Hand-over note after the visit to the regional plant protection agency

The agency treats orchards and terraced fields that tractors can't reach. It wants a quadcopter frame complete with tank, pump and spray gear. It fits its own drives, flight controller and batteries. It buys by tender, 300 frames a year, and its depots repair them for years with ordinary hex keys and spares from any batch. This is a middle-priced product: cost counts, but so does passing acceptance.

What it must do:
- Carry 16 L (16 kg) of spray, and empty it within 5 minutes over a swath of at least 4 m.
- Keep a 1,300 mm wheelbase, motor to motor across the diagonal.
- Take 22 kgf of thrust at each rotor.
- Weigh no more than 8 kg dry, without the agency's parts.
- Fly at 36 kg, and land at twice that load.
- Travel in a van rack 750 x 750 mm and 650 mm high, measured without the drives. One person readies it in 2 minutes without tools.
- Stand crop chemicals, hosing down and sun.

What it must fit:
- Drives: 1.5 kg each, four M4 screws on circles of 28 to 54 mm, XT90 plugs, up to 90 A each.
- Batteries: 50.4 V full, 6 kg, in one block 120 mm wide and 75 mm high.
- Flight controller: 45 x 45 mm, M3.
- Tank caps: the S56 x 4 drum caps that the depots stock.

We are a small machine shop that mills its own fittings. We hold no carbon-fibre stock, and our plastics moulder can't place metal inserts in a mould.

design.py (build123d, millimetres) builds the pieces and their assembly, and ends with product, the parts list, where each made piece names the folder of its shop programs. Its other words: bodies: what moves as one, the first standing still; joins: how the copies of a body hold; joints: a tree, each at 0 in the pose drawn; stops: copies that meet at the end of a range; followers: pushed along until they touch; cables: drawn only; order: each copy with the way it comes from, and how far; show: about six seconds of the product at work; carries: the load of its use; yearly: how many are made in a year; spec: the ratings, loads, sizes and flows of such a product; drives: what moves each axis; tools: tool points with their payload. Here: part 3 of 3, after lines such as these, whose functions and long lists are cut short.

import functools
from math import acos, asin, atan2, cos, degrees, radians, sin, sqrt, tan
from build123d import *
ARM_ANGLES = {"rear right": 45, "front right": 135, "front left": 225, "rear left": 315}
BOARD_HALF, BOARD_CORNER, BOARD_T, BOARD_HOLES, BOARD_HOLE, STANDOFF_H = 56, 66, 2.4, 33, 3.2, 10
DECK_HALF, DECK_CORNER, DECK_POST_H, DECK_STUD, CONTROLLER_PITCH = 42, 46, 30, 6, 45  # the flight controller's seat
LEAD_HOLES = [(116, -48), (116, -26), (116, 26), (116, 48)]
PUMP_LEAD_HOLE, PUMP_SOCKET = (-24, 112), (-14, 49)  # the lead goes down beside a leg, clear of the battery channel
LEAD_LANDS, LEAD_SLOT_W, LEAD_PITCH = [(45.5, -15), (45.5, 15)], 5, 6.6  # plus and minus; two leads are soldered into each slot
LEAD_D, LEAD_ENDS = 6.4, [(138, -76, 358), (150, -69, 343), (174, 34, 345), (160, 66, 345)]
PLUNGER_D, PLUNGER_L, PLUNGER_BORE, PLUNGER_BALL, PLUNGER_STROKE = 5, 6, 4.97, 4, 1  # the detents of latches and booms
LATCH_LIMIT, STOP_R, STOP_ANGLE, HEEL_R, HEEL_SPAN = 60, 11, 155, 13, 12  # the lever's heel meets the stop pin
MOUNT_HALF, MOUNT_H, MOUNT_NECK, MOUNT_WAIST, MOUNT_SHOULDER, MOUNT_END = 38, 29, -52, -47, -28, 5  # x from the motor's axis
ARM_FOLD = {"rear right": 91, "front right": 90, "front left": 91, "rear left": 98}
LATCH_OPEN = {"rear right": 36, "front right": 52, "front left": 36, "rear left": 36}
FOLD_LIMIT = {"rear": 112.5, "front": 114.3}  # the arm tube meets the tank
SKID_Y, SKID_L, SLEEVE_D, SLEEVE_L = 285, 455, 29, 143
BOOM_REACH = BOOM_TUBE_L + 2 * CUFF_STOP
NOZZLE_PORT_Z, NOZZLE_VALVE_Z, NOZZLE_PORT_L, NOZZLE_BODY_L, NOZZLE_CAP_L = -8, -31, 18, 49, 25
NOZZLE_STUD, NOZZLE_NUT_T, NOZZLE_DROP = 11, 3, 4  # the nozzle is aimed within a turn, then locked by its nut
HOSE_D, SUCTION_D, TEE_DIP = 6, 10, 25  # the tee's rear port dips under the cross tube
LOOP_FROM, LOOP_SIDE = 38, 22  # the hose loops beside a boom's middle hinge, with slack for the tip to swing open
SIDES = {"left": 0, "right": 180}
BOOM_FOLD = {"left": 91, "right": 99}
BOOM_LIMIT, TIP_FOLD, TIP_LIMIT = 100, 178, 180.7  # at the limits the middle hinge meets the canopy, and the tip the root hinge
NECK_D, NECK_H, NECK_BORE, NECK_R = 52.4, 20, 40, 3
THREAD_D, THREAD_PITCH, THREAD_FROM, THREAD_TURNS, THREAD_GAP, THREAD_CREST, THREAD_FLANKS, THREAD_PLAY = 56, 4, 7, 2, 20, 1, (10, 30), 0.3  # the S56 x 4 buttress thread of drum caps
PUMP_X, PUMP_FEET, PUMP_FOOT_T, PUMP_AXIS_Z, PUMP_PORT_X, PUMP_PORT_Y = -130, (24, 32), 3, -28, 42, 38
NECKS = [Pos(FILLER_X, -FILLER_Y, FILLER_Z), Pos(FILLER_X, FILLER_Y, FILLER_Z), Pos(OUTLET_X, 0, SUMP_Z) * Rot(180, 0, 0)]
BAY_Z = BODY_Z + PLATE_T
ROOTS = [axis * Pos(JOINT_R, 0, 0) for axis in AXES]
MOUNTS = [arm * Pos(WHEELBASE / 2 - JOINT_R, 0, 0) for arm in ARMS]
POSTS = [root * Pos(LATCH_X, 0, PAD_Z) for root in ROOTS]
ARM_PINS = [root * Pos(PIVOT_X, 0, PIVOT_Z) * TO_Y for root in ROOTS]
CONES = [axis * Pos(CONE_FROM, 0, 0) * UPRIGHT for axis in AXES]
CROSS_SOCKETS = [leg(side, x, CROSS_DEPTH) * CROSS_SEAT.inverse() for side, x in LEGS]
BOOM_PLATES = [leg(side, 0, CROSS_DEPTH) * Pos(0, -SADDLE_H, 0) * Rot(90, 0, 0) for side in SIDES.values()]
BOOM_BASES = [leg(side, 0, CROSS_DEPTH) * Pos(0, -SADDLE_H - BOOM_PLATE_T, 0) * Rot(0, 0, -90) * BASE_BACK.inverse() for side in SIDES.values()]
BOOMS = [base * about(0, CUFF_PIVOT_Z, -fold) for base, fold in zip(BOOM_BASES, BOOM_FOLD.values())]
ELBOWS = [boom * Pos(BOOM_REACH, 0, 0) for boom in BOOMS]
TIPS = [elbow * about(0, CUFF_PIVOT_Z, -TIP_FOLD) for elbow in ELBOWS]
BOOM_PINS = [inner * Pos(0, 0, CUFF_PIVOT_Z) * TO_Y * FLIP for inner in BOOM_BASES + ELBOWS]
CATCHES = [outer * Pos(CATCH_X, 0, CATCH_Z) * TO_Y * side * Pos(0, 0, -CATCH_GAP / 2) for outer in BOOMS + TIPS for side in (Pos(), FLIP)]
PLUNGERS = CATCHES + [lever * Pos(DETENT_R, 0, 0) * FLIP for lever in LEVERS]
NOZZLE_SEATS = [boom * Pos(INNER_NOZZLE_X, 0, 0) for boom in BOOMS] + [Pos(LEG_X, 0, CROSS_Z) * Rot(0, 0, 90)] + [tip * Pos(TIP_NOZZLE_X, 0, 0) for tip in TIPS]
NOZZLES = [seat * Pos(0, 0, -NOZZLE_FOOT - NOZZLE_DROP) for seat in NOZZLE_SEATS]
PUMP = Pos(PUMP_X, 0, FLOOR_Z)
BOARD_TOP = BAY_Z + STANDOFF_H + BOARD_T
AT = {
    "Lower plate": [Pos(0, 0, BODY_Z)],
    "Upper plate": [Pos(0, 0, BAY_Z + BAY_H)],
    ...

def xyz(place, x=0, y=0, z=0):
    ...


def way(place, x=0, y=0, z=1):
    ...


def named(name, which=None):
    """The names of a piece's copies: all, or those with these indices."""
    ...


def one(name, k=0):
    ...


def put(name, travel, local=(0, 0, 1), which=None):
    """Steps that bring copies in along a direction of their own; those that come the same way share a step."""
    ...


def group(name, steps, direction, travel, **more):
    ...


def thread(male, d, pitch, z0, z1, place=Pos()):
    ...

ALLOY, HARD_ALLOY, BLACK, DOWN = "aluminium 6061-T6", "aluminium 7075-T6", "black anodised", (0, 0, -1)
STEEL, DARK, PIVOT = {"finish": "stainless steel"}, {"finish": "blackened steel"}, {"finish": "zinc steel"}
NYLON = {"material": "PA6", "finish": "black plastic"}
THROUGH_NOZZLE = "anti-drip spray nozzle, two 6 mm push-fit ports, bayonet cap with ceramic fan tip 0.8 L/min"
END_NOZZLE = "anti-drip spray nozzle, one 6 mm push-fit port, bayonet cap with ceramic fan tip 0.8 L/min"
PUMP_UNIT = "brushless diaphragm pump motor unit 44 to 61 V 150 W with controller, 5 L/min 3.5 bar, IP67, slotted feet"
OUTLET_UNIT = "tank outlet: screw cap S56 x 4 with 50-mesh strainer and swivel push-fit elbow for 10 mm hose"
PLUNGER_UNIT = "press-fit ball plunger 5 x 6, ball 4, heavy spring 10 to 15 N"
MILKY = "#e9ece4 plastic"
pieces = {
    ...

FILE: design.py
    "Deck post": {"bought": "hexagon standoff M3 x 30, male and female, brass", "material": "brass C360", "finish": "brass", "grams": 6.3,
                  "threads": [thread(True, 3, 0.5, 0, -DECK_STUD), thread(False, 3, 0.5, DECK_POST_H, DECK_POST_H - STANDOFF_H)]},
    "Stub grommet": {"bought": "membrane grommet for a 30 mm bore", "material": "rubber EPDM", "finish": "black rubber", "grams": 2.7},
    "Vent valve": {"bought": "duckbill check valve for a 4 mm hole, opens at 5 mbar", "material": "silicone", "finish": "#dfe3dc rubber", "grams": 0.1},
    "Gland": {"bought": "GLAND M12", "finish": "black plastic"},
    "Gland nut": {"bought": "nylon locknut M12 x 1.5 for cable glands", **NYLON, "grams": 0.8, "threads": [thread(False, 12, 1.5, 0, 5)]},
    "Port plug": {"bought": "blanking plug for a 5 mm hole in a 2 mm wall", "material": "rubber EPDM", "finish": "black rubber", "grams": 0.1},
    "Tank insert": {"bought": "INSERT M4x8", "finish": "brass"},
    "Plunger": {"bought": PLUNGER_UNIT, "material": "stainless steel 304", **STEEL, "grams": 0.6},
    "Plunger ball": {"bought": PLUNGER_UNIT, "material": "stainless steel 420", **STEEL, "grams": 0.26},
    "Through nozzle": {"bought": THROUGH_NOZZLE, "material": "acetal (POM)", "finish": "black plastic", "grams": 27, "threads": [thread(True, 6, 1, 0, NOZZLE_STUD)]},
    "Through nozzle cap": {"bought": THROUGH_NOZZLE, "material": "acetal (POM)", "finish": "#12a866 plastic", "grams": 8},
    "End nozzle": {"bought": END_NOZZLE, "material": "acetal (POM)", "finish": "black plastic", "grams": 26, "threads": [thread(True, 6, 1, 0, NOZZLE_STUD)]},
    "End nozzle cap": {"bought": END_NOZZLE, "material": "acetal (POM)", "finish": "#12a866 plastic", "grams": 8},
    "Filler cap": {"bought": "screw cap S56 x 4 with a 4 mm hole for a vent valve", "material": "PP", "finish": MILKY, "grams": 15},
    "Outlet cap": {"bought": OUTLET_UNIT, "material": "PP", "finish": MILKY, "grams": 15},
    "Outlet elbow": {"bought": OUTLET_UNIT, "material": "acetal (POM)", "finish": "black plastic", "grams": 13},
    "Hose tee": {"bought": "push-fit stem tee 10 mm to 2 x 6 mm", "material": "acetal (POM)", "finish": "black plastic", "grams": 7},
    "Pump": {"bought": PUMP_UNIT, "material": "PA6-GF30", "finish": "black plastic", "grams": 298},
    "Pump rotor": {"bought": PUMP_UNIT, "material": "aluminium 6061-T6", "finish": BLACK, "grams": 90},
}
for title, piece in pieces.items():
    if "folder" in piece:
        piece["folder"] = title.lower().replace(" ", "_")

# An arm's wave washer only keeps it from swinging when folded; raised, it hangs on its latch. A boom's disc springs give 0.32 N m of friction,
# which keeps it stowed at 45 degrees of tilt; open, it lies on its stop, where two plungers hold it with 1.3 N m.
bodies, joints, stops, followers, joins = {"frame": [one("Tank")]}, [], [], [], []

def detent(name, body, k, holder, seat):
    """A ball plunger that is pressed into `holder`; its ball rides onto `seat`."""
    bodies[body].append(one("Plunger", k))
    bodies[name] = [one("Plunger ball", k)]
    joints.append({"name": name, "type": "slide", "on": body, "moves": name, "at": xyz(PLUNGERS[k]), "axis": way(PLUNGERS[k]), "range": [-PLUNGER_STROKE, 0]})
    followers.append({"joint": name, "between": [one("Plunger ball", k), seat], "toward": 1})
    joins.append([one("Plunger", k), holder, "press"])


for k, (corner, fold) in enumerate(ARM_FOLD.items()):
    arm, latch, swing, folded = f"{corner} arm", f"{corner} latch", LATCH_OPEN[corner], fold - FOLD_LIMIT[corner.split()[0]]
    bodies[arm] = [one(n, k) for n in ("Moving hinge", "Catch peg", "Arm tube", "Motor mount")] + named("Arm pinch screw", (8 + 2 * k, 9 + 2 * k, 16 + 2 * k, 17 + 2 * k))
    bodies[arm] += named("Safety screw", (4 + k, 8 + k)) + named("Hinge bush", (2 * k, 2 * k + 1))
    bodies[latch] = [one("Latch lever", k)]
    joints += [
        {"name": f"{arm} fold", "type": "hinge", "on": "frame", "moves": arm, "at": xyz(ARM_PINS[k]), "axis": way(ARM_PINS[k], z=-1),
         "range": [folded, fold], "holds_by": [one("Hinge sleeve", k), one("Hinge bush", 2 * k)]},
        {"name": latch, "type": "hinge", "on": "frame", "moves": latch, "at": xyz(POSTS[k]), "axis": [0, 0, 1], "range": [swing - LATCH_LIMIT, swing],
         "after": {f"{arm} fold": fold}, "holds_by": [one("Plunger ball", len(CATCHES) + k), one("Moving hinge", k)]},
    ]
    detent(f"{latch} detent", latch, len(CATCHES) + k, one("Latch lever", k), one("Moving hinge", k))
    stops += [{"joint": f"{arm} fold", "at": fold, "between": [one("Moving hinge", k), one("Fixed hinge", k)]},
              {"joint": f"{arm} fold", "at": folded, "between": [one("Arm tube", k), one("Tank")]}]
    stops += [{"joint": latch, "at": swing, "between": [one("Latch lever", k), one("Moving hinge", k)]},
              {"joint": latch, "at": swing - LATCH_LIMIT, "between": [one("Latch lever", k), one("Stop pin", k)]}]
    joins += [[one("Fixed hinge", k), one("Stub tube", k), "clamp"], [one("Moving hinge", k), one("Arm tube", k), "clamp"], [one("Motor mount", k), one("Arm tube", k), "clamp"],
              [one("Catch peg", k), one("Moving hinge", k), "press"], [one("Leg socket", k), one("Leg tube", k), "clamp"], [one("Tank hanger", k), one("Leg tube", k), "clamp"],
              [one("Skid sleeve", k), one("Skid tube", k // 2), "press"], [one("Canopy seal", k), one("Lower plate"), "glue"]]
    joins += [[one("Damping ring", k), one(other, k), "press"] for other in ("Stub tube", "Root cone")]
    joins += [[one("Stub grommet", k), one("Stub tube", k), "press"], [one("Stop pin", k), one("Fixed hinge", k), "press"]]
    joins += [[bush, one("Moving hinge", k), "press"] for bush in named("Hinge bush", (2 * k, 2 * k + 1))]
    for half, n in (("Lower clamp", k), ("Upper clamp", 4 + k)):
        joins += [[one(half, k), one("Stub tube", k), "clamp"]] + [[one(pin, n), one(half, k), "press"] for pin in ("Key pin", "Shear pin")]
    joins += [[one(half, k), one("Leg tube", k), "clamp"] for half in ("Saddle", "Cross socket")]
    joins += [[one("Cross socket", k), one("Cross tube", int(CROSS_SOCKETS[k].position.X > 0)), "clamp"], [one("Joint seal", k), one("Fixed hinge", k), "press"]]
for k, (side, fold) in enumerate(BOOM_FOLD.items()):
    boom, tip = f"{side} boom", f"{side} boom tip"
    bodies[boom] = [one(n, k) for n in ("Tongue cuff", "Boom tube", "Fork cuff", "Cuff screw", "Nozzle clamp", "Nozzle screw", "Nozzle nut", "Through nozzle", "Through nozzle cap")]
    bodies[boom] += [one("Cuff screw", 4 + k), one("Boom bolt", 2 + k), one("Boom nut", 2 + k), one("Boom sleeve", 2 + k)] + named("Boom disc spring", (4 + 2 * k, 5 + 2 * k))
    bodies[tip] = [one(n, 2 + k) for n in ("Tongue cuff", "Boom tube", "Cuff screw")] + [one(n, 3 + k) for n in ("Nozzle clamp", "Nozzle screw", "Nozzle nut")]
    bodies[tip] += [one("End nozzle", k), one("End nozzle cap", k)]
    joints += [
        {"name": f"{boom} fold", "type": "hinge", "on": "frame", "moves": boom, "at": xyz(BOOM_PINS[k]), "axis": way(BOOM_PINS[k], z=-1),
         "range": [fold - BOOM_LIMIT, fold], "holds_by": [one("Boom sleeve", k), one("Boom bush", 2 * k)]},
        {"name": f"{tip} fold", "type": "hinge", "on": boom, "moves": tip, "at": xyz(BOOM_PINS[2 + k]), "axis": way(BOOM_PINS[2 + k], z=-1),
         "range": [TIP_FOLD - TIP_LIMIT, TIP_FOLD], "after": {f"{boom} fold": fold}, "holds_by": [one("Boom sleeve", 2 + k), one("Boom bush", 4 + 2 * k)]},
    ]
    stops += [{"joint": f"{boom} fold", "at": fold, "between": [one("Tongue cuff", k), one("Boom base", k)]},
              {"joint": f"{boom} fold", "at": fold - BOOM_LIMIT, "between": [one("Tongue cuff", 2 + k), one("Canopy")]},
              {"joint": f"{tip} fold", "at": TIP_FOLD, "between": [one("Tongue cuff", 2 + k), one("Fork cuff", k)]},
              {"joint": f"{tip} fold", "at": TIP_FOLD - TIP_LIMIT, "between": [one("Boom tube", 2 + k), one("Tongue cuff", k)]}]
    for body, n, lug in ((boom, k, one("Boom base", k)), (tip, 2 + k, one("Fork cuff", k))):
        joins += [[one("Tongue cuff", n), one("Boom tube", n), "clamp"]]
        for ear in (0, 1):
            detent(f"{body} catch {ear + 1}", body, 2 * n + ear, one("Tongue cuff", n), lug)
            bodies[body].append(one("Boom bush", 2 * n + ear))
            joins += [[one("Boom bush", 2 * n + ear), one("Tongue cuff", n), "press"]]
    joins += [[one("Fork cuff", k), one("Boom tube", k), "clamp"], [one("Nozzle clamp", k), one("Boom tube", k), "clamp"], [one("Nozzle clamp", 3 + k), one("Boom tube", 2 + k), "clamp"]]
    bodies[f"{side} filler cap"] = [one("Filler cap", k), one("Cap gasket", k), one("Vent valve", k)]
    joins += [[one("Vent valve", k), one("Filler cap", k), "snap"]]
bodies["outlet cap"] = [one("Outlet cap"), one("Cap gasket", 2), one("Outlet elbow")]
for place, name in zip(NECKS, ("left filler cap", "right filler cap", "outlet cap")):
    joints.append({"name": name, "type": "screw", "on": "frame", "moves": name, "at": xyz(place), "axis": way(place), "pitch": THREAD_PITCH, "range": [0, 1440], "comes_out": True})
bodies["pump rotor"] = [one("Pump rotor")]
joints.append({"name": "pump", "type": "hinge", "on": "frame", "moves": "pump rotor", "at": xyz(AT["Pump rotor"][0]), "axis": [1, 0, 0]})
joins += [[one("Nozzle clamp", 2), one("Cross tube", 1), "clamp"]]
joins += [[one("Hose tee"), one("Pump"), "press"]]  # the port's push-fit collet and O-ring hold the stem
joins += [[insert, one("Tank"), "press"] for insert in named("Tank insert")]
joins += [[one("Cap gasket", k), cap_copy, "press"] for k, cap_copy in enumerate(named("Filler cap") + named("Outlet cap"))]


def nozzle_steps(k):
    """A nozzle on its clamp, slid on along the tube."""
    body, n = ("Through nozzle", k) if k < 3 else ("End nozzle", k - 3)
    steps = [{"put": [one(body, n), one(body + " cap", n)]}] + put("Nozzle nut", 12, DOWN, [k]) + put("Nozzle clamp", 10, (0, 1, 0), [k]) + put("Nozzle screw", 12, which=[k])
    return group(f"nozzle {k + 1}", steps, way(NOZZLE_SEATS[k], 1, 0, 0), 250)


def plunger_step(k, local):
    return {"put": [one("Plunger", k), one("Plunger ball", k)], "from": way(PLUNGERS[k], *local), "travel": 9}


def boom_steps(k):
    """A boom's length, from the tongue cuff outward."""
    steps = [{"put": [one("Tongue cuff", k)]}] + [plunger_step(n, DOWN) for n in (2 * k, 2 * k + 1)] + put("Boom bush", 6, which=(2 * k, 2 * k + 1))
    return steps + put("Boom tube", 35, which=[k]) + put("Cuff screw", 12, which=[k]) + nozzle_steps(k if k < 2 else k + 1)


def pin_steps(kind, k, springs):
    """The bolt takes its springs and its sleeve, and goes through fork and tongue."""
    steps = [{"put": [one(f"{kind} bolt", k)]}] + [{"put": [name], "from": way(AT[f"{kind} bolt"][k], z=-1), "travel": 46} for name in (*springs, one(f"{kind} sleeve", k))]
    return group(f"{kind.lower()} pin {k + 1}", steps, way(AT[f"{kind} bolt"][k]), 46)


# The sockets are screwed to the lower plate first, and so need no aiming: the body goes onto the left legs, and the right legs are pushed up into it.
order = [{"put": [one("Tank")]}] + put("Tank insert", 12)
for k, (cap_name, n) in enumerate((("Filler cap", 0), ("Filler cap", 1), ("Outlet cap", 0))):
    steps = [{"put": [one(cap_name, n)] + [one("Outlet elbow")] * (k == 2)}] + put("Cap gasket", 25, DOWN, [k]) + put("Vent valve", 10, which=[k] * (k < 2))
    order += group(f"cap {k + 1}", steps, way(NECKS[k]), 26, lead=THREAD_PITCH, at=xyz(NECKS[k]))
order += [{"put": [one("Pump"), one("Pump rotor")], "from": DOWN, "travel": 60}] + put("Pump screw", 14)
order += put("Tank hanger", 80) + put("Hanger screw", 37) + put("Leg tube", 150, DOWN, (0, 1)) + put("Leg pinch screw", 12, which=(2, 3, 6, 7))
steps = [{"put": [one("Lower plate")]}] + [{"put": named("Leg socket"), "from": DOWN, "travel": 10}] + put("Socket screw", 10)
for k, corner in enumerate(ARM_ANGLES):
    steps += group(f"{corner} lower clamp", [{"put": [one("Lower clamp", k)]}] + put("Key pin", 12, which=[k]) + put("Shear pin", 12, which=[k]), [0, 0, 1], 10)
steps += put("Lower clamp screw", 12) + put("Canopy bracket", 10) + put("Spacer", 10) + put("Plate screw", 10, which=range(16)) + put("Gland", 10) + put("Gland nut", 8)
steps += put("Standoff", 10) + put("Board screw", 8, which=range(4)) + put("Distribution board", 20) + put("Deck post", 8) + put("Canopy seal", 8, (0, -1, 0))
order += group("floor", steps, way(AT["Leg socket"][0]), 45) + put("Leg tube", 150, DOWN, (2, 3)) + put("Leg pinch screw", 12, which=(0, 1, 4, 5, *range(8, 16)))
for k, end in enumerate(("front", "rear")):
    legs = [n for n, socket in enumerate(CROSS_SOCKETS) if (socket.position.X > 0) == bool(k)]
    steps = [{"put": [one("Cross tube", k)]}] + (nozzle_steps(2) if k else []) + put("Cross socket", 32, DOWN, legs)
    order += group(f"{end} cross tube", steps + put("Cross screw", 12, which=[2 * n + m for n in legs for m in (0, 1)]), DOWN, 110)
order += put("Hose tee", 16)
order += put("Skid tee", 20, which=range(1, 8, 2)) + put("Skid tube", 30, (-1, 0, 0)) + put("Skid tee", 20, which=range(0, 8, 2)) + put("Skid bolt", 32) + put("Skid nut", 8)
order += put("Skid sleeve", SLEEVE_L + 3, DOWN, (0, 2)) + put("Skid sleeve", SLEEVE_L + 3, which=(1, 3))
order += put("Saddle", 15, (0, 1, 0))
for k, side in enumerate(SIDES):
    steps = [{"put": [one("Boom plate", k)]}, {"put": [one("Boom base", k)], "from": way(BOOM_PLATES[k]), "travel": 10}] + put("Base screw", 12, which=(2 * k, 2 * k + 1))
    order += group(f"{side} boom plate", steps, way(BOOM_PLATES[k]), 20)
order += put("Saddle screw", 22)
for k, corner in enumerate(ARM_ANGLES):
    order += group(f"{corner} stub", [{"put": [one("Stub tube", k)]}] + put("Stub grommet", 10, DOWN, [k]), [0, 0, 1], 50)
    order += group(f"{corner} upper clamp", [{"put": [one("Upper clamp", k)]}] + put("Key pin", 12, which=[4 + k]) + put("Shear pin", 12, which=[4 + k]), [0, 0, 1], 25)
order += put("Upper plate", 20) + put("Upper clamp screw", 37) + put("Plate screw", 10, which=range(16, 20)) + put("Controller deck", 10) + put("Board screw", 8, which=range(4, 8))
for k, corner in enumerate(ARM_ANGLES):
    order += group(f"{corner} cone", [{"put": [one("Root cone", k)]}] + put("Damping ring", 25, DOWN, [k]), way(CONES[k]), 140)
    steps = [{"put": [one("Fixed hinge", k)]}] + put("Stop pin", 8, which=[k]) + put("Joint seal", 5, which=[k]) + put("Latch wave washer", 5, which=[k])
    steps += group(f"{corner} lever", [{"put": [one("Latch lever", k)]}, plunger_step(len(CATCHES) + k, (0, 0, 1))], [0, 0, 1], 15)
    order += group(f"{corner} latch", steps + put("Latch bush", 16, which=[k]) + put("Latch screw", 27, which=[k]), way(ROOTS[k], 1, 0, 0), 42)
order += put("Safety screw", 8, which=range(4)) + put("Arm pinch screw", 14, which=range(8)) + put("Canopy", 70) + put("Canopy screw", 10) + put("Port plug", 6)
for k, corner in enumerate(ARM_ANGLES):
    steps = [{"put": [one("Moving hinge", k)]}] + put("Catch peg", 12, which=[k]) + put("Hinge bush", 9, which=(2 * k, 2 * k + 1)) + put("Arm tube", 42, which=[k])
    steps += put("Motor mount", 42, (1, 0, 0), [k]) + put("Safety screw", 8, which=(4 + k, 8 + k)) + put("Arm pinch screw", 14, which=(8 + 2 * k, 9 + 2 * k, 16 + 2 * k, 17 + 2 * k))
    order += group(f"{corner} arm", steps, way(ROOTS[k], 1, 0, 0), 30) + pin_steps("Hinge", k, [one("Hinge wave washer", k)])
    order += put("Hinge washer", 12, which=[k]) + put("Hinge nut", 10, which=[k])
for k, side in enumerate(SIDES):
    root_pin, tip_pin = (pin_steps("Boom", n, named("Boom disc spring", (2 * n + 1, 2 * n))) + put("Boom nut", 10, which=[n]) for n in (k, 2 + k))
    steps = boom_steps(k) + put("Fork cuff", 35, (1, 0, 0), [k]) + put("Cuff screw", 12, which=[4 + k])
    steps += group(f"{side} boom tip", boom_steps(2 + k), way(ELBOWS[k]), 20) + tip_pin
    order += group(f"{side} boom", steps, way(BOOM_BASES[k], 0.8, 0, 0.6), 30) + root_pin


def via(place, point, heading, body="frame"):
    """A cable's point and its heading, both in the frame of a place."""
    return [body, xyz(place, *point), way(place, *Vector(heading).normalized())]


def gland_way(hole):
    return [via(HERE, (*hole, z), DOWN) for z in (BAY_Z + 22, BAY_Z - 9)]


def hose(*through, d=HOSE_D):
    return {"d": d, "finish": "clear", "through": list(through)}


# Supply: one rail, 44.4 to 50.4 V, 115 A in hover and 365 A at full thrust, from two 12-cell packs in parallel by four 10 mm2 silicone leads (plus at J1, minus at J2).
# The board bears the peak for good; the leads (2 K a second at the peak) and the XT90 sockets bear it for half a minute.
# The leads leave through glands and end bare, for the buyer's anti-spark plugs; this rail has no fuse, since one that blew would drop the aircraft.
# Lift drives (the buyer's): 28 A each in hover and 90 A at full thrust, from the lying XT90 sockets J5 to J8 straight into the stub tubes' grommets.
# Pump: 3 A through the 5 A fuse F1 and the XT30 socket J9, its speed pulses through J10 and J11, in one sheathed lead; its driver is built in.
# Flight controller (the buyer's): its power module draws up to 1 A through the 3.15 A fuse F2 and the XT30 socket J13; it gives the pulses at J11,
# and reads the pack voltage at J12. Both fuses break 1500 A DC. There are no brakes or encoders; the aircraft is stopped by disarming and unplugging.
HERE, PORT_IN = Pos(), NOZZLE_PORT_L - 8
LEAD_PADS = [(x, y + side * LEAD_PITCH / 2) for (x, y), side in zip(LEAD_LANDS + LEAD_LANDS[::-1], (-1, -1, 1, 1))]  # plus, minus, minus, plus
LEAD_BOWS = [[((78, -27, 39), (1, -0.5, 0.15))], [((78, -8, 39), (1, -0.6, 0.15))], [((78, 19, 40), (1, 0.1, 0.15))], [((64, 0, 25), (1, 1, 0)), ((99, 36, 36), (1, 0.8, 0.2))]]
cables = [{"d": LEAD_D, "finish": "#c8281e rubber" if k in (0, 3) else "black rubber", "through": [
    via(HERE, (*pad, BOARD_TOP), (0, 0, 1)), *[via(Pos(0, 0, BAY_Z), *bow) for bow in bows], *gland_way(hole),
    via(HERE, end, (end[0] - hole[0], end[1] - hole[1], -45))]} for k, (pad, bows, hole, end) in enumerate(zip(LEAD_PADS, LEAD_BOWS, LEAD_HOLES, LEAD_ENDS))]
cables.append({"d": 6, "finish": "black rubber", "through": [
    via(HERE, (*PUMP_SOCKET, BOARD_TOP), (0, 0, 1)), via(HERE, (PUMP_SOCKET[0] - 4, PUMP_SOCKET[1] + 32, BAY_Z + 40), (-0.15, 1, 0)), *gland_way(PUMP_LEAD_HOLE),
    via(HERE, (-26, 132, 335), (0, 0.45, -1)), via(HERE, (-28, 172, 256), DOWN), via(HERE, (-60, 136, 192), (-1, -0.6, -0.6)),
    via(PUMP, (2, 78, PUMP_AXIS_Z + 6), (-0.4, -1, -0.4)), via(PUMP, (-5, 23, PUMP_AXIS_Z), (0, -1, 0))]})

# Liquid: sump, pump, tee; one branch feeds the left boom, the other the centre nozzle and the right boom.
ELBOW, TEE = AT["Outlet elbow"][0], AT["Hose tee"][0]
cables.append(hose(via(ELBOW, (10, 0, 13), (1, 0, 0)), via(ELBOW, (28, 0, 13), (1, 0, 0)), via(HERE, (-44, 84, 94), (-1, 0, 0.7)),
                   via(PUMP, (PUMP_PORT_X, PUMP_PORT_Y + 4, PUMP_AXIS_Z), (0, -1, 0)), via(PUMP, (PUMP_PORT_X, PUMP_PORT_Y - 12, PUMP_AXIS_Z), (0, -1, 0)), d=SUCTION_D))


def port(k, end, entering, body="frame"):
    """A hose's two last or two first points at a nozzle's port."""
    points = [via(NOZZLES[k], (end * x, 0, NOZZLE_PORT_Z), (-end if entering else end, 0, 0), body) for x in (NOZZLE_PORT_L + 6, PORT_IN)]
    return points if entering else points[::-1]


def tee_port(end):
    return [via(TEE, (end * x, 0, 10), (end, 0, 0)) for x in (10, 19)]


cables.append(hose(*tee_port(-1), via(HERE, (-128, -72, 136), (0, -1, -0.4)), via(HERE, (-102, -98, 113), (1, -0.1, -0.4)), via(HERE, (25, -88, 105), (1, 0.4, 0.1)), *port(2, -1, True)))
for k, (side, turn) in enumerate(SIDES.items()):
    boom, out = f"{side} boom", Rot(0, 0, turn)
    start = port(2, 1, False) if k else tee_port(1) + [via(HERE, (-44, -78, 116), (0.5, -1, 0.1))]
    cables.append(hose(*start, via(out, (25 - 50 * k, -170, 92), (0, -1, -0.1)), via(out, (0, -265, 104), (0, -1, 0.7)), via(BOOMS[k], (60, 0, -31), (1, 0, 0.1), boom), *port(k, -1, True, boom)))
    cables.append(hose(*port(k, 1, False, boom), via(BOOMS[k], (BOOM_REACH - LOOP_FROM, LOOP_SIDE, -33), (1, 0.2, 0), boom),
                       via(TIPS[k], (LOOP_FROM, LOOP_SIDE, 12 * k - 32), (1, -0.2, 0), boom + " tip"), *port(3 + k, -1, True, boom + " tip")))

UNFOLD = {f"{corner} arm fold": fold for corner, fold in ARM_FOLD.items()}
product = {
    "name": "Spraying quadcopter frame, 16 L, umbrella folding",
    "yearly": 300,
    "pieces": pieces,
    "bodies": bodies,
    "joins": joins,
    "joints": joints,
    "stops": stops,
    "followers": followers,
    "drives": [{"joint": "pump", "by": [one("Pump"), one("Pump rotor")], "rated": 0.25, "peak": 0.45, "speed": 18000}],
    "tools": [{"on": one("Tank"), "at": [0, 0, 265], "payload_kg": 16}],
    "cables": cables,
    "order": order,
    "show": [
        {"move": UNFOLD, "seconds": 1.5},
        {"move": {f"{corner} latch": swing for corner, swing in LATCH_OPEN.items()}, "seconds": 0.6},
        {"move": {f"{side} boom fold": fold for side, fold in BOOM_FOLD.items()}, "seconds": 1.1},
        {"move": {f"{side} boom tip fold": TIP_FOLD for side in SIDES}, "seconds": 1.5},
        {"move": {"pump": 3600}, "seconds": 1.5, "steady": True},
    ],
    "carries": [{"on": [one("Tank")], "newtons": 220}],  # 16 L of liquid and a 6 kg battery
    "spec": {
        "grams": 7200,
        "volts": 50.4,
        "loads": [{"joint": "rear right arm fold", "newton_metres": 79},  # 22 kgf of thrust at the rotor; it only ever shuts the hinge
                  {"on": one("Motor mount", 1), "newtons": 216, "way": way(MOUNTS[1]), "at": xyz(MOUNTS[1], z=MOUNT_H / 2)}],
        "flows": [{"of": "water", "bar": 0.03, "in": xyz(NECKS[0], z=NECK_H / 4), "out": xyz(ELBOW, 6, 0, 13), "bore": 7},
                  {"of": "water", "bar": 3.5, "in": xyz(NOZZLES[3], 2 - PORT_IN, 0, NOZZLE_PORT_Z), "out": xyz(NOZZLES[3], z=2 - NOZZLE_BODY_L - NOZZLE_CAP_L), "bore": 1}],
    },
}
